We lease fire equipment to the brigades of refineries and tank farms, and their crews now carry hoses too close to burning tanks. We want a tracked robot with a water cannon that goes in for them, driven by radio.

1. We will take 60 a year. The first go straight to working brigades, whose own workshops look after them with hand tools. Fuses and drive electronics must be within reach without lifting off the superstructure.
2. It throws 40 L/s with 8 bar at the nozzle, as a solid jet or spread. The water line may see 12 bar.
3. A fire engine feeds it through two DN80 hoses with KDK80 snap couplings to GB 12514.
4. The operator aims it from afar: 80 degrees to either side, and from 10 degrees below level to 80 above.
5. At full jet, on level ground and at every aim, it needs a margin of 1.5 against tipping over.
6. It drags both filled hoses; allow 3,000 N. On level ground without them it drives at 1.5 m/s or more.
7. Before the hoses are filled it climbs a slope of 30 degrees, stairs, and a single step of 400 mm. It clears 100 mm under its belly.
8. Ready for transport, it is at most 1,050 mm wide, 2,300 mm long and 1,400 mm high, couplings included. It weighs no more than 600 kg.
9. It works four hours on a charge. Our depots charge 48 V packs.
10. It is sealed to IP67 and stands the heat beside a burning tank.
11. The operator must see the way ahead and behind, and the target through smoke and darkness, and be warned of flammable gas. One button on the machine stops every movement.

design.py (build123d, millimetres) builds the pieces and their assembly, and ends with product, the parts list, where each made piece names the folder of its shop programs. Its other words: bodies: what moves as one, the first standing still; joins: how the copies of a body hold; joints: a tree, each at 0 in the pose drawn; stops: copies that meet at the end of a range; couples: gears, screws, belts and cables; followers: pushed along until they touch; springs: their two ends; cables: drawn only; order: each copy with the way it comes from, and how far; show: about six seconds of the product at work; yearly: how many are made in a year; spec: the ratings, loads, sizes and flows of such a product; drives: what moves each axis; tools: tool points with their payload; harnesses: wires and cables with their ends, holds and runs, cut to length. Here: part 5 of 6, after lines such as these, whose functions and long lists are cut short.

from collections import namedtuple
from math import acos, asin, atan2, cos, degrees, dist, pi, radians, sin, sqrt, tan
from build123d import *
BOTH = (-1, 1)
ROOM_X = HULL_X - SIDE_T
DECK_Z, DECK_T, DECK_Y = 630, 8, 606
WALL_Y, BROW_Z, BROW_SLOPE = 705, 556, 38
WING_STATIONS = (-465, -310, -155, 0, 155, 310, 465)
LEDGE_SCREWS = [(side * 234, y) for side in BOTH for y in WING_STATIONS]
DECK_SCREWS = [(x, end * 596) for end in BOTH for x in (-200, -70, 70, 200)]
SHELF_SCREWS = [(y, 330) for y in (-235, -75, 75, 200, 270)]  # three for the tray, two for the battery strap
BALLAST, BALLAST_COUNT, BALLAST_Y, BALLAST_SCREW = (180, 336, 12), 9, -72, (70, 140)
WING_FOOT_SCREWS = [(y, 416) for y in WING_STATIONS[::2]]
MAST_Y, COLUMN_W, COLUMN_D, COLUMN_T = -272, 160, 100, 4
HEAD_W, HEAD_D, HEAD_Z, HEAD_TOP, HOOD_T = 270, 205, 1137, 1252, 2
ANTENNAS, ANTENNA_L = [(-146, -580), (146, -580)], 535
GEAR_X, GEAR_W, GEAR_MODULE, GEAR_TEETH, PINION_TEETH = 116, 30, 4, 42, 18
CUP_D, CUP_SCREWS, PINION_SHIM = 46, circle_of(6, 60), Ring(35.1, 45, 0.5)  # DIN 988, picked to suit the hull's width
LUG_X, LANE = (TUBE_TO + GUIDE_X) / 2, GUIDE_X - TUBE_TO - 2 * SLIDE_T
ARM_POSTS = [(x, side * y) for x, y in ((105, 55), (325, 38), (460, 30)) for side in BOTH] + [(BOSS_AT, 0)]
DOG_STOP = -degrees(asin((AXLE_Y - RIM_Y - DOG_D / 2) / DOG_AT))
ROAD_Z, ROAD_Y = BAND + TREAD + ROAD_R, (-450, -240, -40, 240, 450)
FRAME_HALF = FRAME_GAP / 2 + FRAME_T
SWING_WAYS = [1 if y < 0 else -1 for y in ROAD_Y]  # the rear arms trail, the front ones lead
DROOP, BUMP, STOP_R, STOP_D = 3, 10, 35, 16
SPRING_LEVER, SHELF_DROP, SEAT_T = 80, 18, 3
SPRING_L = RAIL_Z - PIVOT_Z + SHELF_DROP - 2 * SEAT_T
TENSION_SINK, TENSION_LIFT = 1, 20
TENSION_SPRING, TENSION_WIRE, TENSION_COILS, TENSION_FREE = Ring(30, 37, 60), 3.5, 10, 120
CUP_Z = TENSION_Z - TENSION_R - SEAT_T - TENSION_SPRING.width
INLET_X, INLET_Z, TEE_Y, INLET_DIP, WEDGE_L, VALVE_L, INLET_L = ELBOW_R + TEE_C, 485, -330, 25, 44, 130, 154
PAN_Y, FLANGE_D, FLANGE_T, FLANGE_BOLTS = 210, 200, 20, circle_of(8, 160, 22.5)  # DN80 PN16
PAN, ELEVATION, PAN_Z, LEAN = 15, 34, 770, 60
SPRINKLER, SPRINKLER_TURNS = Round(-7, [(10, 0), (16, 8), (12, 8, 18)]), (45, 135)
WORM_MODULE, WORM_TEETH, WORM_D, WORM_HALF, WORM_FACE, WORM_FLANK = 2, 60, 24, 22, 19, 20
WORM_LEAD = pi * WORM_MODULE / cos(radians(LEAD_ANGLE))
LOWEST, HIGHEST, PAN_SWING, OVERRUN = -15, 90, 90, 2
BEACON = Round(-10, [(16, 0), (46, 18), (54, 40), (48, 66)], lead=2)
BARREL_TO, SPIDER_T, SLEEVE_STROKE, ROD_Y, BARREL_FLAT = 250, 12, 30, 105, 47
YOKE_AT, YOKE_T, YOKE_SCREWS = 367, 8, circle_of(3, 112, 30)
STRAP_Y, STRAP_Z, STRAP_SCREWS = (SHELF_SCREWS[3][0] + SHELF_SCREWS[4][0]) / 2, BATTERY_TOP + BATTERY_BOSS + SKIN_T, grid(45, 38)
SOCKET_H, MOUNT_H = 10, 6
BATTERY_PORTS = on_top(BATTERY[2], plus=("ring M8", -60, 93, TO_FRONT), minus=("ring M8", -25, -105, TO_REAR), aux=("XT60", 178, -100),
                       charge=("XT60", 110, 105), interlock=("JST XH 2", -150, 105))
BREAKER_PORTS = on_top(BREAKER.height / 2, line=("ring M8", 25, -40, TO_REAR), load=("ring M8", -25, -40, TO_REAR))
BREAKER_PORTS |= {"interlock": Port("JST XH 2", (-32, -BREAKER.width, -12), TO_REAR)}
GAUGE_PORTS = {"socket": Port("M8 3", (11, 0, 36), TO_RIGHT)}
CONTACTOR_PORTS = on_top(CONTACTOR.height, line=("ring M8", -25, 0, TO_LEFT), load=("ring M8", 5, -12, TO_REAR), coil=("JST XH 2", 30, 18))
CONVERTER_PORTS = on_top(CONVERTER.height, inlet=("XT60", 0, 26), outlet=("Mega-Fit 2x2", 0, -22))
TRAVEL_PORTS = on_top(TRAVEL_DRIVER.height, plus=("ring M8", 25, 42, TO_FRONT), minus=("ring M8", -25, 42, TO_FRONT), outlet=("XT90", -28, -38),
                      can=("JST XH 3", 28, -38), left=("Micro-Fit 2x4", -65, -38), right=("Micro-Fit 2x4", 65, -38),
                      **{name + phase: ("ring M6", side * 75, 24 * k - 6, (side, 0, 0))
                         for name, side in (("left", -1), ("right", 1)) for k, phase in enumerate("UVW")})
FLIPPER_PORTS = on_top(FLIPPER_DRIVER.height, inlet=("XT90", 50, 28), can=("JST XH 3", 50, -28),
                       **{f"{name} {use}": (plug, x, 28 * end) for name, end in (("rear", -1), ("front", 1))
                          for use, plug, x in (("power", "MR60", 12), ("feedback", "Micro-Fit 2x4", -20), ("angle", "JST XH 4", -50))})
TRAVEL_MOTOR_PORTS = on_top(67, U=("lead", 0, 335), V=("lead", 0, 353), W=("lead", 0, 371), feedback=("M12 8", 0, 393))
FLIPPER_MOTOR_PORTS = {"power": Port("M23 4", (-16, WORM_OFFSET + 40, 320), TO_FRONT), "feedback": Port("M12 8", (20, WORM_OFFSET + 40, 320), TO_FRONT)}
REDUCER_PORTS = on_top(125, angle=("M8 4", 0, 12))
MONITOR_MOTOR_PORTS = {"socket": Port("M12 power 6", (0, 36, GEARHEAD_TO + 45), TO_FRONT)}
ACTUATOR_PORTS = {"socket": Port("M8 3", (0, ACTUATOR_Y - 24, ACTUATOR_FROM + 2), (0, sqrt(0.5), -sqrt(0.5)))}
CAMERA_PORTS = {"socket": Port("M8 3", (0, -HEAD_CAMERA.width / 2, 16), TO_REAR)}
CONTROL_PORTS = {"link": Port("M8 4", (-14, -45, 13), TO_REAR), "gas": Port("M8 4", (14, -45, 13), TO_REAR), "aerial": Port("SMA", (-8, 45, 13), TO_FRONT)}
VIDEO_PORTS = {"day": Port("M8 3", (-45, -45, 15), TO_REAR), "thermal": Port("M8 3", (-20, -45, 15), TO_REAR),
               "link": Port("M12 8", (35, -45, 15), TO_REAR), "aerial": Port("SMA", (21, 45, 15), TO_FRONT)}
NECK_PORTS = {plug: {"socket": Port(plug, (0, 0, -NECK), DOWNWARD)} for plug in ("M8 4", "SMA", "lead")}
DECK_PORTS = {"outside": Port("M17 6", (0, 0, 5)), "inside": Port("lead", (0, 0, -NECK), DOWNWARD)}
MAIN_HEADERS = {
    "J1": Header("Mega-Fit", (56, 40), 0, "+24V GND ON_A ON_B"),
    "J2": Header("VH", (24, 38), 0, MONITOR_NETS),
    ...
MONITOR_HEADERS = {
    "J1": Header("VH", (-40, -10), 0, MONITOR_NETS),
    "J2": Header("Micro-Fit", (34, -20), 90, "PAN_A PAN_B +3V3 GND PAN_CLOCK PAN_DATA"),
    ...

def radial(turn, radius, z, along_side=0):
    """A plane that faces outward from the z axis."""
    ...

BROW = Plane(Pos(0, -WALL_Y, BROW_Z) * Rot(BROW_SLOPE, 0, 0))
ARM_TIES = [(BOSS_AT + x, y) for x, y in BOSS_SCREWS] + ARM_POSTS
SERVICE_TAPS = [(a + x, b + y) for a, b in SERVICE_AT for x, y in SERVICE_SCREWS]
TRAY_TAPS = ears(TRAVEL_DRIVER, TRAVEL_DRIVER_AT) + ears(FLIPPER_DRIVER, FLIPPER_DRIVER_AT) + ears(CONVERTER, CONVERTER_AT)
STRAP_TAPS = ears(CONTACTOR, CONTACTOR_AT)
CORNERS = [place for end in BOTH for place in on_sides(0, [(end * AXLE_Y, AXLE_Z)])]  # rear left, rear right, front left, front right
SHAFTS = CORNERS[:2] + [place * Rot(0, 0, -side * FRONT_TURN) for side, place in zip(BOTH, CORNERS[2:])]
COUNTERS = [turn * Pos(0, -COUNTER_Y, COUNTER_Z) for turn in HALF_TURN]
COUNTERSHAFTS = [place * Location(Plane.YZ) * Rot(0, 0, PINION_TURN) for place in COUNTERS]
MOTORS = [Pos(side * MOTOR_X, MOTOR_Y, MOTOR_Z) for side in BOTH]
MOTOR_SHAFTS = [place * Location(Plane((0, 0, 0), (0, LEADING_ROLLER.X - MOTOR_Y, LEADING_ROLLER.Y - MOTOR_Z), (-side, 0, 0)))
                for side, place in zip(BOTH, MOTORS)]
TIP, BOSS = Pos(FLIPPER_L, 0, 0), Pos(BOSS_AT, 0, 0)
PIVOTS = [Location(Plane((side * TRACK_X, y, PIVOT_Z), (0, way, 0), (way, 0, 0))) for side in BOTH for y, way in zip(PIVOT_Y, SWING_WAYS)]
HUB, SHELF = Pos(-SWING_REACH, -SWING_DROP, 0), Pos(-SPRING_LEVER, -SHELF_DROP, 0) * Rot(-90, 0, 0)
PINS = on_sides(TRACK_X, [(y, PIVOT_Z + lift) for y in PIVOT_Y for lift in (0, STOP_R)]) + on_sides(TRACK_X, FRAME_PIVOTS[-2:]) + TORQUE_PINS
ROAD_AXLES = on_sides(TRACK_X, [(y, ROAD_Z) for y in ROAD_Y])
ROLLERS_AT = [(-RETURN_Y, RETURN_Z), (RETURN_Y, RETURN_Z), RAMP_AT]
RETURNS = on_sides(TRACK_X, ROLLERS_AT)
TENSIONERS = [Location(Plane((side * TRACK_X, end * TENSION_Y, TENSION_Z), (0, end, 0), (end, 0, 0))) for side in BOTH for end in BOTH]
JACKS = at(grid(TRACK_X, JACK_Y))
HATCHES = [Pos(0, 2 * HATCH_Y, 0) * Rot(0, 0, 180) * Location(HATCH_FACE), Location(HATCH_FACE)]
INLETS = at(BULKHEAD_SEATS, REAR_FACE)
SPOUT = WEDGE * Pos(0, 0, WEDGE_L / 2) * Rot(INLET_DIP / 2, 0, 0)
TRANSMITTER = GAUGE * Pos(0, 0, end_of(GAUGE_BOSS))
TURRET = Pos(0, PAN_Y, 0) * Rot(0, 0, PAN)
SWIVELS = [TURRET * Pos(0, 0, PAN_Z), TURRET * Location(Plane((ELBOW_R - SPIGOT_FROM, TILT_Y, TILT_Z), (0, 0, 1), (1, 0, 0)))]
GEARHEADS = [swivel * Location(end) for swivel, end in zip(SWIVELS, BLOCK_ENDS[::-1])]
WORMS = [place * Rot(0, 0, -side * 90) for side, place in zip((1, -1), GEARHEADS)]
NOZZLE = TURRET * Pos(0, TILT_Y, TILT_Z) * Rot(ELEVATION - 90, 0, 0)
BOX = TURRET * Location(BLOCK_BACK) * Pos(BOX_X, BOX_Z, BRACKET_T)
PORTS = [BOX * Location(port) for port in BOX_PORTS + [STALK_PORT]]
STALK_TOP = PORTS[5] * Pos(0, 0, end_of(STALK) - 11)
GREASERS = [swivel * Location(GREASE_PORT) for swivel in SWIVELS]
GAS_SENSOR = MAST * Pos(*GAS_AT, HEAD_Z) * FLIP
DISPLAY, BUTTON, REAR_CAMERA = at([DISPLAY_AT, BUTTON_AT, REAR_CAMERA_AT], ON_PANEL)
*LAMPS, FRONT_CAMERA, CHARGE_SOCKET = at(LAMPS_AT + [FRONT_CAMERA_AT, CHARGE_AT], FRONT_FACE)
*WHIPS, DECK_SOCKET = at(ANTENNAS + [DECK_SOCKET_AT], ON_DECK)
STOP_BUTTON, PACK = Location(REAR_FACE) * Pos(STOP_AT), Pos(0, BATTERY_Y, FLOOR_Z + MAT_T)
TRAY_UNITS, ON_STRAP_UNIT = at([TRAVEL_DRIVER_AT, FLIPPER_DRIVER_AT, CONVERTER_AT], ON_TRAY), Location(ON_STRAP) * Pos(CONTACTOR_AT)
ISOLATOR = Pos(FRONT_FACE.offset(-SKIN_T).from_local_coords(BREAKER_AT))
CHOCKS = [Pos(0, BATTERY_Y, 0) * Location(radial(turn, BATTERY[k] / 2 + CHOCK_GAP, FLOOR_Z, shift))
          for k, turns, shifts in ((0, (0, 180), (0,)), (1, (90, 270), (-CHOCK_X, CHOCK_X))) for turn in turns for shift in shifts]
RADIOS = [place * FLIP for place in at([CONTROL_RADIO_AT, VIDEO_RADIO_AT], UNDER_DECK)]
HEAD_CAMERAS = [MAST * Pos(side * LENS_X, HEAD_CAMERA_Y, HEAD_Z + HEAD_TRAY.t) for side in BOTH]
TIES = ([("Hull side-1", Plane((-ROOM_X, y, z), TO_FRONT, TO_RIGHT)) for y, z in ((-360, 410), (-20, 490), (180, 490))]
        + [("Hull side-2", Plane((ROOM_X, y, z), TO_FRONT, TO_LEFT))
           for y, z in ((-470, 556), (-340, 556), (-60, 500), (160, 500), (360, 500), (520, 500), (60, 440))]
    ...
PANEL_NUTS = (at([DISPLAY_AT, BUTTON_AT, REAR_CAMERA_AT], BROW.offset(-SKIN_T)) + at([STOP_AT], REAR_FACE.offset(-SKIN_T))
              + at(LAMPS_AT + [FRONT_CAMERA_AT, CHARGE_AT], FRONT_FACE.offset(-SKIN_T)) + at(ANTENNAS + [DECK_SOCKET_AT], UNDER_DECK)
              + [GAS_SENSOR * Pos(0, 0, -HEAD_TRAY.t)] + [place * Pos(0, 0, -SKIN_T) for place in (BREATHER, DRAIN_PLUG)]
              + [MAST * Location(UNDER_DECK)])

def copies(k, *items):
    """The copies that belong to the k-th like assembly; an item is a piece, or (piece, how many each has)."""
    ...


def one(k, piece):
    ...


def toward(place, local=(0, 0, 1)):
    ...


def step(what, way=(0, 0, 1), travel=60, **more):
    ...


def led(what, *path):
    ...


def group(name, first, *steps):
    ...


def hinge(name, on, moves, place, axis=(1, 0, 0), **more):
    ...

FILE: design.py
def joined(how, host, *others):
    return [[host, other, how] for other in others]


def welded(*chain_of):
    return [[a, b, "weld"] for a, b in zip(chain_of, chain_of[1:])]


def rings(k, stem):
    return copies(k, f"{stem} outer", f"{stem} inner")


def housed(k, stem, housing):
    return joined("press", housing, one(k, f"{stem} outer"))


def pinned(k, out):
    pin, shim, clip = copies(k, *PINNED)
    return [step(pin, -out, 80), step(shim, out), step(clip, UP, 200)]


def belted(s, joint, wheel):
    return {"follows": joint, "drive": SHAFT_JOINTS[s], "between": [wheel, one(s, "Sprocket star")], "belt": one(s, "Main belt")}


RIGHT, AHEAD, UP = Vector(1, 0, 0), Vector(0, 1, 0), Vector(0, 0, 1)
SIDE_NAMES, END_NAMES = ("left", "right"), ("rear", "front")
CORNER_NAMES = [f"{end} {side}" for end in END_NAMES for side in SIDE_NAMES]
FLIPPER_JOINTS = ["rear flippers", "rear right flipper", "front flippers", "front right flipper"]
SHAFT_JOINTS = ["left track", "right track", "front left sprocket", "front right sprocket"]
FLIPPER_SWING, PINNED = 150, ("Pivot pin", "Pivot shim", "Pivot clip")
bodies, joins, joints, couples, stops, springs, followers = {"hull": []}, [], [], [], [], [], []

# Hull: TIG welded; the seats of axles and countershafts are then bored in line
HULL_SKIN = ["Hull floor-1", "Front wall-1", "Rear wall-1", "Hull rim-1"]
PADS, LUGS = copies(0, ("Motor pad", 2), ("Battery chock", len(CHOCKS)), ("Ballast pad", 2)), copies(0, ("Torque lug", 4))
joins += joined("weld", "Hull side-1", *HULL_SKIN) + joined("weld", "Hull side-2", *HULL_SKIN) + joined("weld", "Hull floor-1", *PADS)
joins += welded("Hull floor-1", "Front wall-1", "Hull rim-1", "Rear wall-1", "Hull floor-1")
joins += joined("weld", "Rear wall-1", *LUGS[:2]) + joined("weld", "Front wall-1", *LUGS[2:])
joins += [[*copies(s, "Motor pad", "Pusher block"), "weld"] for s in (0, 1)]
order = [{"put": ["Hull floor-1"]}, step(PADS), step(copies(0, ("Pusher block", 2))), step(HULL_SKIN[1:3]),
         led(LUGS[:2], AHEAD * 180, UP * 300), led(LUGS[2:], AHEAD * -180, UP * 300),
         step("Hull side-1", -RIGHT), step("Hull side-2", RIGHT), step("Hull rim-1"),
         step("Breather-1", AHEAD), led("Panel nut-13", AHEAD * -160, UP * 150), step("Drain plug-1", -UP), step("Panel nut-14", UP, 520)]

# Axles and flippers. Belts and chains run round their wheels, but stand here with the body that carries them
# A flipper's belt slides into its wheel's grooves from the side, with the tip roller in its loop, before the wheel's flange goes on.
# An arm is screwed and pinned to its tube at the press, with the tube's flange on the anvil.
flipper_steps = []
for k, (name, corner) in enumerate(zip(CORNER_NAMES, CORNERS)):
    out, end = toward(corner), BOTH[k // 2]
    from_inside = (out * -70, AHEAD * (-200 * end), UP * 500)
    from_above = (UP * 110, *from_inside[1:])
    housing, tube, shaft, roller, axle = copies(k, "Axle housing", "Flipper tube", "Wheel shaft", "Tip roller", "Tip axle")
    needles, washers, slides = (copies(k, (piece, 2)) for piece in ("Needle bearing", "Thrust washer", "Slide plate"))
    posts, ties = copies(k, ("Arm post", len(ARM_POSTS)), "Arm boss"), copies(k, ("Boss screw", len(ARM_TIES)), "Outer tip screw")
    inner_end = copies(k, "Chain key", "Chain wheel") if end < 0 else [one(k - 2, "Shaft collar")]
    bodies[f"{name} flipper"] = copies(
        k, "Flipper tube", ("Tube bearing inner", 2), "Flipper gear", "Gear circlip", "Shaft seal", "Arm plate", ("Arm screw", 6), "Dog screw",
        "Guide plate", "Guide bush", "Tip axle", "Tip spacer", "Inner tip screw", "Tip bearing inner", "Flipper belt", "Gear shim", ("Arm pin", 3),
        ("Tip washer", 2)) + needles + slides + posts + ties
    bodies[f"{name} shaft"] = inner_end + copies(
        k, "Wheel shaft", ("Thrust washer", 2), "Shaft circlip", "Wheel key", "Flipper wheel", "Wheel flange", "Shaft spacer", "Star key",
        "Sprocket star", ("Sprocket rim", 2), ("Rim screw", 3), "End cap", "End screw")
    bodies[f"{name} tip"] = copies(k, "Tip roller", "Tip bearing outer", "Tip circlip")
    joins += housed(2 * k, "Tube bearing", housing) + housed(2 * k + 1, "Tube bearing", housing) + housed(k, "Tip bearing", roller)
    joins += joined("press", housing, one(k, "Tube seal")) + joined("press", tube, *needles, *copies(k, "Shaft seal", ("Arm pin", 3)))
    joins += joined("press", *copies(k, "Arm plate", ("Arm pin", 3)))
    joints += [hinge(FLIPPER_JOINTS[k], "hull", f"{name} flipper", corner * Pos(0, 0, ROOM_X), RIGHT * -end, range=[0, FLIPPER_SWING]),
               hinge(SHAFT_JOINTS[k], "hull", f"{name} shaft", corner * Pos(0, 0, ROOM_X), -RIGHT),
               hinge(f"{name} tip roller", f"{name} flipper", f"{name} tip", corner * TIP * Pos(0, 0, LUG_X), -RIGHT)]
    couples += [{"follows": f"{name} tip roller", "drive": SHAFT_JOINTS[k], "between": [roller, one(k, "Flipper wheel")], "belt": one(k, "Flipper belt")}]
    stops += [{"joint": FLIPPER_JOINTS[k], "at": DOG_STOP, "between": [one(k, "Dog screw"), "Hull rim-1"]}] if k % 2 == 0 else []
    order += [
        group(f"{name} housing", housing, step(one(k, "Housing O-ring"), out), step(rings(2 * k, "Tube bearing"), -out),
              step(rings(2 * k + 1, "Tube bearing"), out), step(one(k, "Tube seal"), out)),
        led(f"@{name} housing", *from_inside), step(copies(k, ("Housing screw", 6)), out),
        group(f"{name} tube", tube, step(needles[0], -out), step(needles[1], out), step(one(k, "Shaft seal"), out), step(one(k, "Arm plate"), out),
              step(copies(k, ("Arm screw", 6)), out), step(copies(k, ("Arm pin", 3)), out), step(one(k, "Dog screw"), -out)),
        step(f"@{name} tube", out, 340), *[led(part, *from_inside) for part in copies(k, "Flipper gear", "Gear shim", "Gear circlip")],
        step(shaft, out, 400), led(washers[0], *from_inside), *[led(key, *from_above) for key in inner_end[:-1]], led(inner_end[-1], *from_inside),
        led(one(k, "Shaft circlip"), *from_inside)]
    flipper_steps += [
        step(washers[1], out, 200), led(one(k, "Wheel key"), toward(SHAFTS[k], RIGHT * 15), out * 200),
        step(one(k, "Flipper wheel"), out, 200), step(slides[0], out, 200), step(posts, out, 200),
        group(f"{name} tip", roller, step(rings(k, "Tip bearing"), out), step(one(k, "Tip circlip"), out), step(axle, -out), step(one(k, "Tip spacer"), out)),
        group(f"{name} belt", one(k, "Flipper belt"), led(f"@{name} tip", UP * -250, out * 100)), step(f"@{name} belt", out, 200),
        step(one(2 * k, "Tip washer"), -out), step(one(k, "Inner tip screw"), -out),
        *[step(part, out, 200) for part in [slides[1]] + copies(k, "Wheel flange", "Guide bush", "Guide plate")],
        step(one(2 * k + 1, "Tip washer"), out), step(ties, out, 200)]
for k, end in enumerate(BOTH):
    order += [step(part, AHEAD * end) for part in copies(k, "Tow washer", "Tow eye")]
    order += [led(part, AHEAD * (-250 * end), UP * 450) for part in copies(k, "Tow plate", "Tow nut")]

# Flipper drives
for k, (name, place) in enumerate(zip(END_NAMES, COUNTERSHAFTS)):
    way, inward = toward(place), (AHEAD * (-150 * BOTH[k]), UP * 520)
    pinions, circlips = (copies(k, (piece, 2))[::BOTH[k]] for piece in ("Flipper pinion", "Reducer circlip"))  # left, right
    shims, seals, bushes, nipples = (copies(k, (piece, 2)) for piece in ("Pinion shim", "Counter O-ring", "Counter bush", "Counter nipple"))
    pin, shim, clip = copies(len(PINS) - 2 + k, *PINNED)
    bodies[f"{name} counter"] = pinions + circlips + shims + seals + nipples + copies(k, "Flipper output", "Countershaft", "Reducer key")
    joints += [hinge(f"{name} countershaft", "hull", f"{name} counter", place)]
    couples += [{"follows": f"{name} countershaft", "drive": FLIPPER_JOINTS[2 * k], "ratio": BOTH[k] * GEAR_TEETH / PINION_TEETH,
                 "between": [pinions[0], one(2 * k, "Flipper gear")]},
                {"follows": FLIPPER_JOINTS[2 * k + 1], "drive": f"{name} countershaft", "ratio": BOTH[k] * PINION_TEETH / GEAR_TEETH,
                 "between": [one(2 * k + 1, "Flipper gear"), pinions[1]]}]
    order += [
        group(f"{name} countershaft", one(k, "Countershaft"), step(one(k, "Reducer key"), toward(place, RIGHT))),
        group(f"{name} flipper drive", copies(k, "Flipper reducer", "Flipper motor", "Flipper output"), step(f"@{name} countershaft", way, 300),
              *[step(part, RIGHT * side, 150) for parts in (circlips, pinions, shims, seals) for part, side in zip(parts, BOTH)]),
        led(f"@{name} flipper drive", *inward),
        *[group(bush, bush, step(one(2 * k + i, "Bush O-ring"), RIGHT * -BOTH[i], 80)) for i, bush in enumerate(bushes)],
        *[step(part, RIGHT * side, 300) for i, side in enumerate(BOTH)
          for part in (nipples[i], f"@{bushes[i]}", copies(2 * k + i, ("Bush screw", len(CUP_SCREWS))))],
        led(pin, way * -75, *inward), led(shim, way * 10, *inward), led(clip, *inward)]
order += flipper_steps

# Track units; the frames are MAG welded. A main belt slides on from the side, into the stars, before the outer wheels, rollers and rims.
for s, (name, side) in enumerate(zip(SIDE_NAMES, BOTH)):
    out, belt = RIGHT * side, one(s, "Main belt")
    inner, outer = copies(s, ("Frame plate", 2))[::side]
    rail, posts = one(s, "Frame rail"), copies(s, ("Cover post", 5))
    tubes, feet, jack_seats = (copies(s, (piece, 2)) for piece in ("Outrigger", "Outrigger foot", "Jack seat"))
    joins += joined("weld", inner, rail, *jack_seats, *tubes) + joined("weld", outer, rail, *jack_seats, *posts)
    joins += [[a, b, "weld"] for a, b in zip(tubes, feet)]
    steps, outer_row = [step(inner, -out), step(jack_seats, out), step(outer, out), step(tubes, -out), step(feet, -out), step(posts, out)], []
    for i, way in enumerate(SWING_WAYS):
        k, station = len(ROAD_Y) * s + i, f"{name} {i + 1}"
        arm, axle, buffer, _, stop = copies(k, "Swing arm", "Road axle", "Bump buffer", ("Pivot pin", 2))
        seats, wheels, tyres = (copies(k, (piece, 2)) for piece in ("Spring seat", "Road wheel", "Road tyre"))
        bodies[f"arm {station}"] = [seats[0]] + copies(k, "Swing arm", "Swing bush", "Road bearing outer", "Road circlip")
        bodies[f"wheel {station}"] = wheels + tyres + copies(k, "Road axle", "Axle nut", "Road bearing inner")
        joins += joined("press", arm, seats[0], one(k, "Swing bush")) + joined("press", rail, seats[1]) + joined("glue", seats[1], buffer)
        joins += housed(k, "Road bearing", arm) + [[wheel, tyre, "glue"] for wheel, tyre in zip(wheels, tyres)]
        joints += [hinge(f"suspension {station}", "hull", f"arm {station}", PIVOTS[k], RIGHT * -way, range=[-DROOP, BUMP]),
                   hinge(f"road wheel {station}", f"arm {station}", f"wheel {station}", ROAD_AXLES[k], -RIGHT)]
        couples += [belted(s, f"road wheel {station}", tyres[0])]
        stops += [{"joint": f"suspension {station}", "at": limit, "between": [arm, stop]} for limit in (-DROOP, BUMP)]
        foot = (PIVOTS[k] * SHELF).position + UP * SEAT_T
        springs += [{"copy": one(k, "Road spring"), "from": ["hull", foot + UP * SPRING_L], "to": [f"arm {station}", foot]}]
        order += [group(f"arm {station}", arm, step([one(k, "Swing bush")], RIGHT * way), step(rings(k, "Road bearing"), RIGHT * way),
                        step(one(k, "Road circlip"), RIGHT * way), step(seats[0])),
                  group(f"outer wheel {station}", wheels[0], step(tyres[0], out)), group(f"inner wheel {station}", wheels[1], step(tyres[1], -out))]
        steps += [*[step(part, -UP, 300) for part in (seats[1], buffer, one(k, "Road spring"), f"@arm {station}")],
                  *pinned(2 * k, out), *pinned(2 * k + 1, out), step(f"@inner wheel {station}", -out), step(axle, -out, 220)]
        outer_row += [step(f"@outer wheel {station}", out, 80), step(one(k, "Axle nut"), out)]
    for i, station in enumerate(f"{name} {where}" for where in (*END_NAMES, "ramp")):
        k, t = len(ROLLERS_AT) * s + i, 2 * s + i
        axle, rollers, clips = one(k, "Return pin"), copies(k, ("Return roller", 2)), copies(k, ("Roller clip", 2))
        if i < len(END_NAMES):
            carrier = f"{station} tensioner"
            arm, spring, cup, stud, *nuts = copies(t, "Tension arm", "Tension spring", "Jack cup", "Jack stud", "Jack lock nut", "Jack nut")
            bush, seat = one(len(PIVOTS) + t, "Swing bush"), one(2 * len(PIVOTS) + t, "Spring seat")
            bodies[carrier] = [arm, bush, seat, axle, *clips]
            joins += joined("press", arm, bush, seat, axle) + [[nuts[1], jack_seats[i], "rests"]]  # the spring presses the jack down on its seat
            joints += [hinge(carrier, "hull", carrier, TENSIONERS[t], RIGHT * BOTH[i], range=[-TENSION_SINK, TENSION_LIFT])]
            stops += [{"joint": carrier, "at": -TENSION_SINK, "between": [seat, cup]}, {"joint": carrier, "at": TENSION_LIFT, "between": [arm, rail]}]
            foot = JACKS[t].position + UP * CUP_Z
            springs += [{"copy": spring, "from": ["hull", foot], "to": [carrier, foot + UP * TENSION_SPRING.width]}]
            followers += [{"joint": carrier, "between": [rollers[0], belt], "toward": 1}]
            order += [group(f"{station} jack", cup, step(stud, -UP), *[step(part, -UP, 90) for part in nuts]),
                      group(carrier, arm, step([bush, axle], out, 90), step(seat, -UP))]
            steps += [step(part, UP, 250) for part in (f"@{station} jack", spring, f"@{carrier}")] + pinned(2 * len(PIVOTS) + t, out)
        else:
            carrier = "hull"
            joins += joined("press", axle, inner, outer)
            steps += [step(axle, out, 140)]
        for roller, way, which in zip(rollers, (1, -1), ("outer", "inner")):
            body = f"{station} {which} roller"
            bodies[body] = [roller]
            joints += [hinge(body, carrier, body, RETURNS[k] * Pos(0, 0, way * (FRAME_HALF + 16)), -RIGHT)]
            couples += [belted(s, body, roller)]
        steps += [step(rollers[1], -out), led(clips[1], UP * 22, out * -40)]
        outer_row += [step(rollers[0], out), led(clips[0], UP * 22, out * 40)]
    order += [group(f"{name} frame", rail, *steps), step(f"@{name} frame", out, 260), led(copies(s, ("Foot screw", 8)), out * -30, UP * 450)]
    for k in (s, s + 2):
        rims = copies(k, ("Sprocket rim", 2))
        order += [step(one(k, "Star key"), toward(SHAFTS[k], RIGHT)),
                  *[step(part, out, 180) for part in (one(k, "Shaft spacer"), rims[0], one(k, "Sprocket star"))]]
        outer_row += [step(part, out, 150) for part in (rims[1], copies(k, ("Rim screw", 3)), one(k, "End cap"), one(k, "End screw"))]
    bodies[f"{name} motor"] = copies(s, "Travel output", "Motor sprocket", "Sprocket screw")
    joints += [hinge(f"{name} motor", "hull", f"{name} motor", MOTORS[s], -RIGHT)]
    couples += [{"follows": f"{name} motor", "drive": SHAFT_JOINTS[s], "between": copies(s, "Motor sprocket", "Chain wheel"), "belt": one(s, "Chain")},
                belted(s, SHAFT_JOINTS[s + 2], one(s + 2, "Sprocket star"))]
    order += [step(belt, out, 170), *outer_row, step(one(s, "Side cover"), out), step(copies(s, ("Cover screw", 5)), out),
              group(f"{name} travel drive", copies(s, "Travel reducer", "Travel motor", "Travel output"), step(one(s, "Motor sprocket"), -out),
                    step(one(s, "Sprocket screw"), toward(MOTOR_SHAFTS[s], (1, 0, 0)), 30)),
              step(f"@{name} travel drive", UP, 520), step(copies(s, ("Motor washer", 4)), UP, 520), step(copies(s, ("Motor screw", 4)), UP, 520),
              {"put": [one(s, "Chain")], "in_place": "opened"}, group(f"{name} pusher", one(s, "Pusher screw"), step(one(s, "Pusher nut"), AHEAD, 80)),
              led(f"@{name} pusher", AHEAD * -62, UP * 30, AHEAD * 50, UP * 500)]

# Battery, tray and panel parts
CLINCH_NUTS = [copies(s, ("Clinch nut", len(SHELF_SCREWS))) for s in (0, 1)]
joins += joined("press", "Tray-1", *CLINCH_NUTS[0][:3], *CLINCH_NUTS[1][:3], *copies(0, ("Standoff", 6)))
joins += joined("press", "Battery strap-1", *CLINCH_NUTS[0][3:], *CLINCH_NUTS[1][3:]) + joined("glue", "Hull floor-1", "Battery mat-1")
UNIT_SCREWS = copies(0, ("Unit screw", len(TRAY_TAPS + STRAP_TAPS)))
joins += [[host, one(k, "Tie mount"), "glue"] for k, (host, _) in enumerate(TIES)]
order += [
    *[step(one(k, "Ballast plate"), UP, 520) for k in range(BALLAST_COUNT)], step(copies(0, ("Ballast screw", 4)), UP, 520),
    led("Breaker-1", AHEAD * -140, UP * 220), step("Breaker handle-1", AHEAD), step("Battery mat-1", UP, 520), step("Battery-1", UP, 520),
    group("strap", "Battery strap-1", step(CLINCH_NUTS[0][3:], RIGHT), step(CLINCH_NUTS[1][3:], -RIGHT), step("Contactor-1"),
          step(UNIT_SCREWS[len(TRAY_TAPS):], UP, 90)),
    group("tray", "Tray-1", step(CLINCH_NUTS[0][:3], RIGHT), step(CLINCH_NUTS[1][:3], -RIGHT), step(copies(0, ("Standoff", 6)), -UP),
          step(["Travel driver-1", "Flipper driver-1", "Converter-1", "Main board-1"]),
          step(UNIT_SCREWS[:len(TRAY_TAPS)] + copies(0, ("Board screw", 6)), UP, 90)),
    step("@strap", UP, 330), step("@tray", UP, 330), step(copies(0, ("Strap screw", len(STRAP_SCREWS))), UP, 260),
    step(copies(0, ("Shelf shim", 2 * len(SHELF_SCREWS))), UP, 330),
    *[led(copies(s, ("Shelf screw", len(SHELF_SCREWS))), RIGHT * (40 * side), UP * 110, RIGHT * (260 * side)) for s, side in enumerate(BOTH)]]

# Water way: TIG welded. The manifold is swung in tail first; valves, bends and barrel are set upright, and locked by their rings.
for s in (0, 1):
    nipples = copies(s, "Bulkhead nipple", ("Nipple", 2))
    joins += welded(nipples[0], one(s, "Inlet pipe"), one(s, "Manifold elbow"), "Manifold tee-1") + welded(nipples[1], one(s, "Inlet wedge"), nipples[2])
joins += welded("Manifold tee-1", "Main pipe-1", "Manifold elbow-3", "Riser pipe-1", "Riser flange-1") + welded("Main pipe-1", "Gauge boss-1")
order += [group("manifold", "Manifold tee-1", step("Manifold elbow-1", -RIGHT), step("Manifold elbow-2", RIGHT), step(copies(0, ("Inlet pipe", 2)), -AHEAD),
                step(copies(0, ("Bulkhead nipple", 2)), -AHEAD), step("Main pipe-1", AHEAD), step("Gauge boss-1"), step("Manifold elbow-3", AHEAD),
                step("Riser pipe-1"), step("Riser flange-1"), step(copies(0, ("Bulkhead O-ring", 2)), -AHEAD), step("Riser seal-1")),
          led("@manifold", UP * 73, AHEAD * 39, UP * 160) | {"turn": {"at": (0, -WALL_Y, INLET_Z + 5000), "axis": RIGHT, "angle": 1.5}},
          step("Pressure transmitter-1", UP, 120)]
for s, name in enumerate(SIDE_NAMES):
    nipples, spout = copies(s, ("Nipple", 2)), toward(INLETS[s] * SPOUT)
    gaskets, locks = ([one(k, piece) for k in (s, 2 + 2 * s, 3 + 2 * s, 7 + s)] for piece in ("Pipe gasket", "Lock ring"))
    order += [*[step(part, -AHEAD) for part in (locks[3], locks[0], gaskets[0], one(s, "Check valve"))],
              led(one(s, "Drain cock"), UP * -15, AHEAD * -120), step(gaskets[1], -AHEAD),
              group(f"{name} bend", nipples[0], step(one(s, "Inlet wedge"), -AHEAD), step(nipples[1], spout), step(locks[1], AHEAD), step(locks[2], spout)),
              step(f"@{name} bend", -AHEAD),
              step(gaskets[2], spout), step(one(s, "Inlet body"), spout), step(one(s, "Inlet eye"), toward(INLETS[s] * SPOUT, (0, 1, 0))),
              step(gaskets[3], spout), step(copies(s, "Hose coupling", "Release ring"), spout)]
order += [led("Tie mount-1", RIGHT * 20, AHEAD * 150, UP * 250),
          *[led(one(k, "Tie mount"), seat.z_dir * 20, UP * 250) for k, (_, seat) in enumerate(TIES[1:-1], 1)]]
PANEL_NUT = copies(0, ("Panel nut", len(PANEL_NUTS)))
order += [step("Panel gasket-1", BROW.z_dir), step("Rear panel-1", BROW.z_dir),
          step(copies(0, ("Panel screw", 4), "Display", "Power button", "Rear camera"), BROW.z_dir),
          led(PANEL_NUT[:3], BROW.z_dir * -30, AHEAD * 95, UP * 120), step("Stop button-1", -AHEAD), led(PANEL_NUT[3], AHEAD * 160, UP * 150),
          step(copies(0, ("Lamp", 2), "Front camera", "Charge socket"), AHEAD), led(PANEL_NUT[4:8], AHEAD * -160, UP * 220)]

# Deck, mast and wings: TIG welded
joins += welded("Mast foot-1", "Mast column-1", "Head tray-1") + welded("Head end-1", "Head hood-1", "Head end-2")
joins += joined("glue", "Head hood-1", "Head window-1", "Head window-2")
joins += [[*copies(k, "Service lid", "Service gasket"), "glue"] for k in (0, 1)]  # the foam is self-adhesive
order += [
    group("mast", "Mast foot-1", step("Mast column-1"), step("Head tray-1"), step(["Day camera-1", "Thermal camera-1", f"Tie mount-{len(TIES)}"]),
          step(copies(0, ("Camera screw", 4)), UP, 110), step("Gas sensor-1", -UP), step(PANEL_NUT[11])),
    group("hood", "Head hood-1", step("Head end-1", -RIGHT), step("Head end-2", RIGHT), step(copies(0, ("Head window", 2)), -AHEAD)),
    group("deck", "Deck-1", step(["Control radio-1", "Video radio-1"], -UP), step(copies(0, ("Radio screw", 4)), -UP),
          step(copies(0, ("Antenna", 2), "Deck socket", "Mast gland")), step(PANEL_NUT[8:11] + PANEL_NUT[14:], -UP),
          step("@mast"), step(copies(0, ("Mast screw", 4)))),
    step("Deck gasket-1", UP, 300), step(copies(0, ("Deck spacer", len(LEDGE_SCREWS + DECK_SCREWS)))),
    step("@deck", UP, 320), step(copies(0, ("Deck screw", len(DECK_SCREWS)))), step("@hood", UP, 130),
    step(copies(0, ("Hood screw", 2)), -AHEAD), step(copies(1, ("Hood screw", 2)), AHEAD),
    *[group(f"{name} lid", one(k, "Service lid"), step(one(k, "Service gasket"), -UP)) for k, name in enumerate(END_NAMES)],
    step("@rear lid"), step("@front lid"), step(copies(0, ("Service screw", len(SERVICE_TAPS))))]
for s, (name, side) in enumerate(zip(SIDE_NAMES, BOTH)):
    top, floor, ends = f"{name.capitalize()} wing-1", one(s, "Wing floor"), copies(s, ("Wing end", 2))
    joins += joined("weld", top, floor, *ends) + joined("weld", floor, *ends) + joined("press", top, *copies(s, ("Hatch nut", 4)))
    order += [group(f"{name} wing", top, step(copies(s, ("Hatch nut", 4)), -toward(HATCHES[s])), step(floor, -UP),
                    step(ends[0], AHEAD * -side), step(ends[1], AHEAD * side)),
              step(f"@{name} wing", RIGHT * side, 260), step(copies(s, ("Ledge screw", len(WING_STATIONS)))),
              step(copies(s, ("Wing screw", len(WING_FOOT_SCREWS))), RIGHT * side, 260),
              *[step(part, toward(HATCHES[s])) for part in (*copies(s, "Hatch seal", "Wing hatch"), copies(s, ("Hatch screw", 4)))]]

# Monitor: TIG welded
JET, BELOW, TILT_AXIS, BEHIND = toward(NOZZLE), toward(NOZZLE, (0, 1, 0)), toward(SWIVELS[1]), toward(BOX)
GLANDS = ["Gland-1", "Gland-2", "Nozzle gland-1", "Gland-3"]
ON_SPIGOT = ("Swivel spigot", "Stop collar", ("Swivel bearing inner", 2), "Swivel key", "Worm wheel", "Swivel circlip", "Swivel O-ring")
bodies["turret"] = copies(
    0, ("Swivel housing", 2), ("Swivel bearing outer", 4), ("Swivel cap", 2), ("Cap screw", 12), ("Worm bearing outer", 4), ("Worm cover", 2),
    ("Worm screw", 16), "Pan gearhead", "Tilt gearhead", "Pan motor", "Tilt motor", "Grease cup", "Grease nipple", "Monitor elbow", "Leg pipe",
    "Return bend", "Box bracket", ("Bracket screw", 4), "Monitor box", ("Box screw", 4), ("Board spacer", 4), "Monitor board", ("Spacer screw", 4),
    "Box gasket", ("Lid spacer", 4), "Box lid", ("Lid screw", 4), ("Gland", 3), "Nozzle gland", "Stalk", "Stalk O-ring", "Stalk nut", "Stalk camera",
    "Beacon", ("Worm seal", 2), ("Worm washer", 2), ("Stop screw", 2))
bodies["nozzle"] = copies(1, *ON_SPIGOT, "Monitor elbow") + ["Nipple-5", "Lock ring-7", "Pipe gasket-7"] + copies(
    0, "Barrel", "Spider", "Nozzle body", "Stem", "Baffle", ("Stem nut", 2), "Nozzle O-ring", "Barrel O-ring", "Actuator", ("Actuator screw", 4),
    "Shroud", ("Shroud screw", 2))
bodies["sleeve"] = copies(0, "Pattern sleeve", "Bumper", "Yoke", ("Yoke screw", 3), "Actuator rod", "Rod screw")
joins += welded("Pedestal flange-1", "Pedestal tube-1", "Swivel spigot-1") + welded("Swivel spigot-2", "Monitor elbow-2", "Nipple-5")
joins += welded("Swivel cap-1", "Monitor elbow-1", "Leg pipe-1", "Return bend-1", "Swivel cap-2") + joined("glue", "Pattern sleeve-1", "Bumper-1")
# The controller's interlocks. Under 6 degrees of elevation the nozzle would meet upright front flippers: they lean forward first.
# It works the jet's moment out from water pressure, aim and the hull's slope, and keeps it under two thirds of what would tip the robot:
# for a low jet ahead it sets the rear flippers on the ground, and toward the sides it holds the nozzle higher where the ground slopes.
FLIPPERS_CLEAR = 20
SWINGS = [[-PAN_SWING - PAN, PAN_SWING - PAN], [LOWEST - ELEVATION, HIGHEST - ELEVATION]]
joints += [hinge("pan", "hull", "turret", SWIVELS[0], UP, range=SWINGS[0]),
           hinge("tilt", "turret", "nozzle", SWIVELS[1], TILT_AXIS, range=SWINGS[1], after={"front flippers": FLIPPERS_CLEAR}),
           {"name": "pattern", "type": "slide", "on": "nozzle", "moves": "sleeve", "at": NOZZLE.position + JET * YOKE_AT, "axis": JET,
            "range": [-SLEEVE_STROKE, 0]}]
stops += [{"joint": "pattern", "at": -SLEEVE_STROKE, "between": ["Pattern sleeve-1", "Nozzle body-1"]},
          {"joint": "pattern", "at": 0, "between": ["Actuator rod-1", "Actuator-1"]}]
SPIGOT_WELDS = [("Pedestal flange-1", step("Pedestal tube-1"), step("Swivel spigot-1")),
                ("Monitor elbow-2", step("Nipple-5", JET), step("Swivel spigot-2", TILT_AXIS))]

for k, name in enumerate(("pan", "tilt")):
    axis, motor_way = toward(SWIVELS[k]), toward(GEARHEADS[k])
    housing, worm, collar, peg = copies(k, "Swivel housing", "Worm", "Stop collar", "Stop screw")
    gear_motor = [f"{name.capitalize()} {part}-1" for part in ("gearhead", "motor", "output")]
    bodies[f"{name} worm"] = copies(k, "Worm", ("Worm bearing inner", 2)) + gear_motor[2:]
    joins += housed(2 * k, "Swivel bearing", housing)
    joins += joined("glue", one(k, "Swivel cap"), one(2 * k + 1, "Swivel bearing outer"))  # removable anaerobic retaining compound, with activator
    joins += joined("press", worm, *copies(k, ("Worm bearing inner", 2))) + joined("press", *copies(k, "Worm cover", "Worm seal"))
    joins += welded(one(k, "Swivel spigot"), collar)
    stops += [{"joint": name, "at": limit + way * OVERRUN, "between": [peg, collar]} for way, limit in zip(BOTH, SWINGS[k])]
    joints += [hinge(f"{name} worm", "turret", f"{name} worm", GEARHEADS[k], motor_way)]
    couples += [{"follows": f"{name} worm", "drive": name, "ratio": WORM_TEETH, "between": [worm, one(k, "Worm wheel")]}]
    order += [
        group(f"{name} housing", housing, step(rings(2 * k, "Swivel bearing"), axis), step(peg, -axis)),
        group(f"{name} swivel", *SPIGOT_WELDS[k], step(collar, axis, 90), step(f"@{name} housing", axis, 80),
              led(one(k, "Swivel key"), toward(SWIVELS[k], (10, 0, 0)), axis * 60), step(one(k, "Worm wheel"), axis),
              step(rings(2 * k + 1, "Swivel bearing"), axis), step(one(k, "Swivel circlip"), axis), step(one(k, "Swivel O-ring"), axis),
              step(worm, motor_way, 190, lead=WORM_LEAD, at=GEARHEADS[k].position), step(rings(2 * k, "Worm bearing"), motor_way),
              step(rings(2 * k + 1, "Worm bearing"), -motor_way), step(one(k, "Worm washer"), -motor_way),
              step(one(k, "Worm cover"), -motor_way), step(copies(2 * k + 1, ("Worm screw", 4)), -motor_way),
              step(one(k, "Worm seal"), -motor_way), step(gear_motor, motor_way),
              *[led(copies(2 * k, ("Worm screw", 4))[i::2], motor_way * 20, toward(GEARHEADS[k], (0, 160 * side, 0))) for i, side in enumerate(BOTH)],
              step(("Grease nipple-1", "Grease cup-1")[k], toward(GREASERS[k])))]
bodies["pan worm"] += ["Hand knob-1", "Knob screw-1"]
order += [
    step("Flange gasket-1"), step("@pan swivel"),
    *[led(one(k, "Flange bolt"), UP * 50, Vector(point) * 4) for k, point in enumerate(FLANGE_BOLTS)],
    *[step(one(k, "Sprinkler"), radial(turn, 0, 0).z_dir) for k, turn in enumerate(SPRINKLER_TURNS)],
    step("Hand knob-1", -toward(WORMS[0])), step("Knob screw-1", toward(WORMS[0], (1, 0, 0)), 20),
    group("waterway", "Swivel cap-1", step("Monitor elbow-1"), step("Leg pipe-1", TILT_AXIS), step("Return bend-1", TILT_AXIS),
          step("Swivel cap-2", -TILT_AXIS)),
    step("@waterway"), step(copies(0, ("Cap screw", 6)), UP, 250), step("@tilt swivel", -TILT_AXIS, 40), step(copies(1, ("Cap screw", 6)), TILT_AXIS, 200),
    group("stalk", "Stalk-1", step("Stalk O-ring-1", -UP)),
    group("box", "Monitor box-1", step("Box bracket-1", -BEHIND), step(copies(0, ("Box screw", 4)), -BEHIND), step(copies(0, ("Board spacer", 4)), BEHIND, 70),
          step("Monitor board-1", BEHIND), step(copies(0, ("Spacer screw", 4)), BEHIND),
          *[step(part, toward(port)) for part, port in zip(GLANDS + ["Beacon-1", "@stalk"], PORTS)],
          led("Stalk nut-1", UP * -12, BEHIND * 50), step("Stalk camera-1")),
    step("@box", BEHIND), step(copies(0, ("Bracket screw", 4)), BEHIND),
    group("stem", "Stem-1", step("Spider-1", -JET), step("Stem nut-1", -JET)), group("tip", "Nozzle body-1", step("Barrel O-ring-1", -JET)),
    step("Lock ring-7", JET), step("Pipe gasket-7", JET), step("Barrel-1", JET), step("@stem", JET), step("@tip", JET, 230),
    step("Baffle-1", JET), step("Stem nut-2", JET), step("Nozzle O-ring-1", JET),
    group("sleeve", "Pattern sleeve-1", step("Bumper-1", JET, 90), step("Yoke-1", -JET), step(copies(0, ("Yoke screw", 3)), -JET)),
    step(["Actuator-1", "Actuator rod-1"], BELOW), step(copies(0, ("Actuator screw", 4)), BELOW, 20), step("@sleeve", JET, 130), step("Rod screw-1", JET, 130),
    step("Shroud-1", BELOW, 110), step(copies(0, ("Shroud screw", 2)), BELOW),
    step("Box gasket-1", BEHIND), step(copies(0, ("Lid spacer", 4)), BEHIND), step("Box lid-1", BEHIND), step(copies(0, ("Lid screw", 4)), BEHIND)]


# ======== Wiring
# 48 V, 125 A: battery, breaker, contactor, travel driver; its 40 A fused outlet feeds the flipper driver.
# The breaker is worked from outside. Its auxiliary contact opens the pack's own relay, which leaves every stud and outlet of the pack dead.
# 48 V, 12 A: the battery's fused outlet to the converter, which the power button enables. 58 V, 25 A: charge socket to battery.
# 24 V, 20 A: converter to main board; fused there at 10 A for the monitor board, and at 4 A for lamps, coils and video radio.
# 12 V, 2 A and 3.3 V, 0.5 A: regulators on the main board, for control radio, display, driving cameras, pressure transmitter and logic.
# Travel motors, 70 A: three leads each from the travel driver; Hall sensors, encoder and brake share one 8-core cable.
# Flipper motors, 18 A: a power cable and such an 8-core cable each from the flipper driver, which also reads the output encoders.
# The stop button lies in series with the coils of the contactor and of the main board's monitor relay: it cuts all seven drives.
# The four spring brakes then close, and the monitor's worms hold.
# Pan and tilt motors, 3.2 A, with their encoders, the nozzle actuator, aiming camera and beacon hang on the monitor board.
# The mast's cameras are fed by the video radio, and its gas sensor by the control radio. Drivers, display and boards share a CAN bus.

COLOURS = ("brown", "blue", "white", "green", "yellow", "grey", "pink", "violet")
ends, harnesses = {}, []


def connect(label, copy, place, ports):
    for name, port in ports.items():
        stud = port.plug.startswith("ring")
        mouth = Vector(port.at) + (UP if stud else Vector(port.out)) * SOCKET_H
        ends[label if name == "socket" else f"{label} {name}"] = {
            "on": copy, "by": port.plug, "at": (place * Pos(mouth)).position, "out": toward(place, port.out),
            "row": toward(place, UP if stud else RIGHT), "keyed": "label"}


def cable(kind, d, start, end, nets, amps=0.1, first=1, heavy=2):
    """Cores from pin first onward at start, to pin 1 onward at end; the first heavy ones carry the current."""
    cores = [[net, str(first + k), str(k + 1), COLOURS[k], amps if k < heavy else 0.1] for k, net in enumerate(nets.split())]
    return {"kind": kind, "d": d, "from": start, "to": end, "cores": cores}


def from_main(ref, kind, d, end, amps=0.1, first=1):
    nets = MAIN_HEADERS[ref].nets.split()[first - 1:][:int(kind.split("x")[0])]
    return cable(kind, d, f"main {ref}", end, " ".join(nets), amps, first)


def wires(size, start, end, nets, amps, colours=("red", "black")):
    return [[net, f"{start}.{k + 1}", f"{end}.{k + 1}", f"{size} {colours[k]}", amps if k < 2 else 0.1] for k, net in enumerate(nets.split())]


def tie(k, bundle):
    seat = TIES[k][1]
    return {"tie": one(k, "Tie mount"), "at": seat.offset(MOUNT_H + bundle / 2).origin, "along": seat.x_dir}


def harness(name, after, runs, bundle=6, holds=(), cover=None, **conductors):
    """bundle: its thickness where it is tied; cover: of the first run, its trunk."""
    named = {stop for run in runs for stop in run if isinstance(stop, str)}
    ties = {f"tie {k + 1}": tie(k, bundle) for k in range(len(TIES)) if f"tie {k + 1}" in named}
    harnesses.append({"name": name, "after": after, "ends": {k: v for k, v in ends.items() if k in named}, "holds": ties | dict(holds),
                      "runs": [{"via": runs[0], "cover": cover}, *runs[1:]] if cover else runs, **conductors})


def power_lead(name, run, size, nets, amps, colours=("red", "black"), after=None):
    harness(name, after or HULL_FITTED, [run], wires=wires(f"{size} mm2 silicone", run[0], run[-1], nets, amps, colours))


def on_turret(*point):
    return (TURRET * Pos(point)).position


for label, copy, place, ports in [
        ("battery", "Battery-1", PACK, BATTERY_PORTS), ("breaker", "Breaker-1", ISOLATOR, BREAKER_PORTS),
        ("contactor", "Contactor-1", ON_STRAP_UNIT, CONTACTOR_PORTS), ("travel", "Travel driver-1", TRAY_UNITS[0], TRAVEL_PORTS),
        ("flipper", "Flipper driver-1", TRAY_UNITS[1], FLIPPER_PORTS), ("converter", "Converter-1", TRAY_UNITS[2], CONVERTER_PORTS),
        ("control", "Control radio-1", RADIOS[0], CONTROL_PORTS), ("video", "Video radio-1", RADIOS[1], VIDEO_PORTS),
        ("day camera", "Day camera-1", HEAD_CAMERAS[0], CAMERA_PORTS), ("thermal camera", "Thermal camera-1", HEAD_CAMERAS[1], CAMERA_PORTS),
        ("pan motor", "Pan motor-1", GEARHEADS[0], MONITOR_MOTOR_PORTS), ("tilt motor", "Tilt motor-1", GEARHEADS[1], MONITOR_MOTOR_PORTS),
        ("actuator", "Actuator-1", NOZZLE, ACTUATOR_PORTS), ("deck", "Deck socket-1", DECK_SOCKET, DECK_PORTS),
        ("charge socket", "Charge socket-1", CHARGE_SOCKET, NECK_PORTS["lead"]), ("pressure", "Pressure transmitter-1", TRANSMITTER, GAUGE_PORTS)]:
    connect(label, copy, place, ports)
for label, copy, place in [
        ("display", "Display-1", DISPLAY), ("power button", "Power button-1", BUTTON), ("rear camera", "Rear camera-1", REAR_CAMERA),
        ("stop button", "Stop button-1", STOP_BUTTON), ("right lamp", "Lamp-1", LAMPS[0]), ("left lamp", "Lamp-2", LAMPS[1]),
        ("front camera", "Front camera-1", FRONT_CAMERA), ("gas sensor", "Gas sensor-1", GAS_SENSOR)]:
    connect(label, copy, place, NECK_PORTS["M8 4"])
for k in (0, 1):
    connect(f"{SIDE_NAMES[k]} motor", one(k, "Travel motor"), MOTORS[k], TRAVEL_MOTOR_PORTS)
    connect(f"{SIDE_NAMES[k]} antenna", one(k, "Antenna"), WHIPS[k], NECK_PORTS["SMA"])
    connect(END_NAMES[k], one(k, "Flipper motor"), COUNTERS[k], FLIPPER_MOTOR_PORTS)
    connect(END_NAMES[k], one(k, "Flipper reducer"), COUNTERS[k], REDUCER_PORTS)
ends |= {f"main {ref}": {"board": "Main board-1", "ref": ref} for ref in MAIN_HEADERS}
ends |= {f"monitor {ref}": {"board": "Monitor board-1", "ref": ref, "fitted_in_place": True} for ref in MONITOR_HEADERS}
ends["aiming camera"] = {"on": "Stalk camera-1", "by": "lead", "at": STALK_TOP.position + UP * 14, "out": -UP, "pitch": 1.5}
ends["deck outside"] |= {"exit": -RIGHT, "row": AHEAD}
ends["pressure"] |= {"row": AHEAD}
ends["beacon"] = {"on": "Beacon-1", "by": "lead", "at": PORTS[4].position + UP * BEACON.start, "out": -UP, "pitch": 2}

# Power
HULL_FITTED, PANELS_FITTED, DECK_FITTED, MONITOR_FITTED = "Shelf screw-10", "Panel nut-8", "Mast screw-4", "Shroud screw-2"
FEEDBACK = "BRAKE_PLUS BRAKE_MINUS +5V GND HALL_A HALL_B HALL_C SPEED"
power_lead("Battery plus", ["battery plus", 335, (-64, 470, 410), (-56, 570, 465), "breaker line"], 25, "+48V_PACK", 125)
power_lead("Breaker link", ["breaker load", 600, (-105, 530, 435), (-105, 340, 435), (-40, 250, 425), "contactor line"], 25, "+48V_FUSED", 125)
power_lead("Driver plus", ["contactor load", 250, (85, 120, 420), "travel plus"], 25, "+48V", 125)
power_lead("Battery minus", ["battery minus", 116, "travel minus"], 25, "0V", 125, ["black"])
power_lead("Flipper supply", ["travel outlet", 135, (-42, -110, 410), "flipper inlet"], 4, "+48V_FLIPPERS 0V", 36)
power_lead("Converter supply", ["battery aux", 110, "tie 10", 160, (165, -25, 410), "converter inlet"], 1.5, "+48V_AUX 0V", 8)
power_lead("Charge lead", ["charge socket", 250, "tie 12", 140, (90, 368, 450), "battery charge"], 2.5, "CHARGE 0V", 25, after=PANELS_FITTED)
for name, side in zip(SIDE_NAMES, BOTH):
    for phase, colour in zip("UVW", ("yellow", "green", "blue")):
        power_lead(f"{name.capitalize()} motor {phase}", [f"travel {name}{phase}", 135, f"{name} motor {phase}"], 10, f"{name.upper()}_{phase}", 70, [colour])
    run = [f"travel {name}", 250, (side * 95, -15, 412), (side * 140, 55, 385), f"{name} motor feedback"]
    harness(f"{name.capitalize()} motor feedback", HULL_FITTED, [run], cables=[cable("8x0.25 screened cable", 6, run[0], run[-1], FEEDBACK, 1)])


def flipper_cables(end):
    return [cable("3x2.5 silicone cable", 9, f"flipper {end} power", f"{end} power", "U V W", 18, heavy=3),
            cable("8x0.25 screened cable", 6, f"flipper {end} feedback", f"{end} feedback", FEEDBACK, 0.5),
            cable("4x0.25 screened cable", 4.6, f"flipper {end} angle", f"{end} angle", "+5V GND ANGLE_A ANGLE_B")]


REAR_RUNS = {"power": [290, (-88, -218, 470), (-40, -268, 556)], "feedback": [395, (-120, -208, 480), (-30, -235, 570), (15, -290, 568)]}
for (use, way), lead in zip(REAR_RUNS.items(), flipper_cables("rear")):
    harness(f"Rear flipper {use}", PANELS_FITTED, [[lead["from"], *way, lead["to"]]], cables=[lead])
harness("Rear flipper angle", HULL_FITTED, [["flipper rear angle", 190, (-170, -250, 405), "tie 1", 315, (-150, -470, 410), (-50, -510, 440), "rear angle"]],
        cables=flipper_cables("rear")[2:])
harness("Front flipper", HULL_FITTED, [
    ["tie 2", 203, "tie 3"], ["flipper front power", 260, (-110, -135, 450), "tie 2"], ["flipper front feedback", 245, (-140, -135, 450), "tie 2"],
    ["flipper front angle", 235, (-168, -135, 450), "tie 2"], ["tie 3", 315, (-150, 265, 530), (-40, 280, 560), "front power"],
    ["tie 3", 305, (-165, 285, 535), (-70, 310, 562), "front feedback"], ["tie 3", 182, "tie 11", 315, (-160, 450, 482), (-50, 505, 455), "front angle"]],
    15, {"tie 11": tie(10, 5)}, "braid", cables=flipper_cables("front"))

# Signals in the hull
harness("Pack interlock", HULL_FITTED, [["battery interlock", 315, (-148, 420, 440), (-130, 540, 425), "breaker interlock"]],
        cables=[cable("2x0.34 cable", 4, "battery interlock", "breaker interlock", "LOOP_A LOOP_B")])
harness("Pressure lead", PANELS_FITTED, [["main J9", 320, (72, -150, 450), (105, -125, 545), "pressure"]],
        cables=[from_main("J9", "3x0.25 screened cable", 4.4, "pressure")])
harness("Board supply", HULL_FITTED, [["main J1", 120, (154, -114, 400), "converter outlet"]],
        wires=wires("AWG14", "main J1", "converter outlet", MAIN_HEADERS["J1"].nets, 14, ("red", "black", "white", "grey")))
harness("Travel bus", HULL_FITTED, [["main J3", 150, (33, -102, 398), "travel can"]], cables=[from_main("J3", "3x0.25 screened cable", 4.4, "travel can")])
harness("Flipper bus", HULL_FITTED, [["main J4", 155, (-12, -212, 396), "flipper can"]], cables=[from_main("J4", "3x0.25 screened cable", 4.4, "flipper can")])
harness("Front loom", PANELS_FITTED, [
    ["main J5", 270, (185, -175, 450), "tie 6", 223, "tie 7", 203, "tie 8", 162, "tie 9"], ["tie 7", 135, (172, 232, 500), "contactor coil"],
    ["tie 9", 145, "right lamp"], ["tie 9", 270, (150, 575, 505), (50, 590, 510), "front camera"],
    ["tie 9", 265, (155, 565, 495), (80, 505, 503), "tie 13", 260, (-115, 530, 495), "left lamp"]], 10, cover="braid",
    cables=[from_main("J5", "2x0.34 cable", 4, "left lamp", 0.8), from_main("J5", "2x0.34 cable", 4, "right lamp", 0.8, 3),
            from_main("J5", "2x0.34 cable", 4, "contactor coil", 0.2, 5), from_main("J5", "3x0.25 screened cable", 4.4, "front camera", 0.1, 7)])
harness("Rear loom", PANELS_FITTED, [
    ["main J6", 310, (175, -240, 490), "tie 5", 132, "tie 4"], ["tie 4", 195, (160, -580, 545), "power button"],
    ["tie 4", 255, (150, -535, 550), (75, -585, 515), "stop button"], ["tie 4", 290, (150, -525, 556), (45, -565, 535), "rear camera"],
    ["tie 4", 240, (150, -515, 548), "tie 14", 230, (-85, -520, 540), (-118, -595, 532), "display"]], 10, cover="braid",
    cables=[from_main("J6", "4x0.25 screened cable", 4.6, "display", 0.2), from_main("J6", "2x0.34 cable", 4, "stop button", 0.2, 5),
            from_main("J6", "3x0.25 screened cable", 4.4, "rear camera", 0.1, 7), from_main("J6", "2x0.34 cable", 4, "power button", 0.1, 10)])
harness("Control link", PANELS_FITTED, [["main J7", 535, (78, -200, 480), (0, -185, 560), (-130, -250, 590), "control link"]],
        cables=[from_main("J7", "4x0.25 screened cable", 4.6, "control link", 0.5)])
harness("Video link", PANELS_FITTED, [["main J8", 375, (122, -205, 480), (145, -250, 590), "video link"]],
        cables=[from_main("J8", "8x0.25 screened cable", 6, "video link", 0.8)])
harness("Deck feed", PANELS_FITTED, [["main J2", 425, (118, -110, 470), (50, 20, 550), "deck inside"]],
        cables=[from_main("J2", "6x1 silicone cable", 8.6, "deck inside", 7.5)])

# Deck and mast
for name, radio, side in zip(SIDE_NAMES, ("control", "video"), BOTH):
    run = [f"{radio} aerial", 120, (side * ANTENNAS[1][0], -530, 592), (side * ANTENNAS[1][0], -560, 568), f"{name} antenna"]
    harness(f"{radio.capitalize()} aerial", DECK_FITTED, [run], cables=[{"kind": "coax", "d": 2.5, "from": run[0], "to": run[-1]}])
for end in ("video day", "video thermal", "control gas"):
    ends[end]["fitted_in_place"] = True  # these plugs are wired on once their cables are through the gland
harness("Mast loom", DECK_FITTED, [
    ["tie 15", 575, (0, MAST_Y + 8, HEAD_Z - 30), "gland"],
    ["day camera", 120, (-36, MAST_Y - 85, 1154), "tie 15"], ["thermal camera", 120, (36, MAST_Y - 85, 1154), "tie 15"],
    ["gas sensor", 200, (70, MAST_Y - 62, 1232), (15, MAST_Y - 85, 1185), "tie 15"],
    ["gland", 170, (42, MAST_Y - 5, 572), "video day"], ["gland", 195, (55, MAST_Y + 5, 570), "video thermal"],
    ["gland", 190, (-60, MAST_Y - 12, 576), "control gas"]], 9, {"gland": {"by": "Mast gland-1", "at": (0, MAST_Y, DECK_Z), "along": UP}},
    cables=[cable("3x0.25 screened cable", 4.4, "video day", "day camera", "+12V_DAY GND DAY_VIDEO", 0.3),
            cable("3x0.25 screened cable", 4.4, "video thermal", "thermal camera", "+12V_THERMAL GND THERMAL_VIDEO", 0.3),
            cable("4x0.25 screened cable", 4.6, "control gas", "gas sensor", "+12V_GAS GND GAS_H GAS_L")])

# Monitor: each cable loses its jacket behind its gland
for k, (name, ref, kind, d, size, amps, way) in enumerate([
        ("Tilt cable", "J3", "6x0.5 screened cable", 8.4, "0.5 mm2", 3.2,
         [450, on_turret(140, -160, 950), on_turret(140, -90, 850), on_turret(120, 20, 815), "tilt motor"]),
        ("Pan cable", "J2", "6x0.5 screened cable", 8.4, "0.5 mm2", 3.2, [290, on_turret(140, -190, 905), on_turret(190, -222, 820), "pan motor"]),
        ("Nozzle cable", "J4", "2x0.5 robot cable", 5.5, "0.5 mm2", 1,
         [720, on_turret(-185, -130, 940), on_turret(-130, 20, 770), on_turret(-60, 130, 700), on_turret(-12, 225, 770), "actuator"]),
        ("Monitor cable", "J1", "6x1 robot cable", 8.6, "1 mm2", 7.5,
         [580, (-36, 15, 780), (-80, -60, 700), (-165, -40, 660), (-150, 50, 655), "deck outside"])]):
    ends["strip"] = {"by": "strip", "body": "turret", "at": (PORTS[k] * Pos(0, 0, -14)).position, "along": toward(PORTS[k])}
    nets, gland_hold = MONITOR_HEADERS[ref].nets, {"by": GLANDS[k], "at": (PORTS[k] * Pos(0, 0, 15)).position, "along": toward(PORTS[k])}
    harness(name, MONITOR_FITTED, [[f"monitor {ref}", 40, "strip", 29, "gland", *way]], holds={"gland": gland_hold},
            wires=wires(size, f"monitor {ref}", "strip", nets, amps, COLOURS), cables=[cable(kind, d, "strip", way[-1], nets, amps)])
harness("Aiming camera lead", MONITOR_FITTED, [["monitor J5", 225, PORTS[5].position - UP * 20, PORTS[5].position + UP * 100, "aiming camera"]],
        wires=wires("AWG26", "monitor J5", "aiming camera", MONITOR_HEADERS["J5"].nets, 0.2, ("red", "black", "yellow")))
harness("Beacon lead", MONITOR_FITTED, [["monitor J6", 55, "beacon"]], wires=wires("AWG22 PTFE", "monitor J6", "beacon", MONITOR_HEADERS["J6"].nets, 0.2))


def rope(d, finish, eye, *points):
    """Hangs from an eye through points."""
    line = [eye.position, *map(Vector, points)]
    ways = [(b - a).normalized() for a, b in zip(line[:1] + line, line[1:] + line[-1:])]
    return {"d": d, "finish": finish, "through": [["hull", point, way] for point, way in zip(line, ways)]}
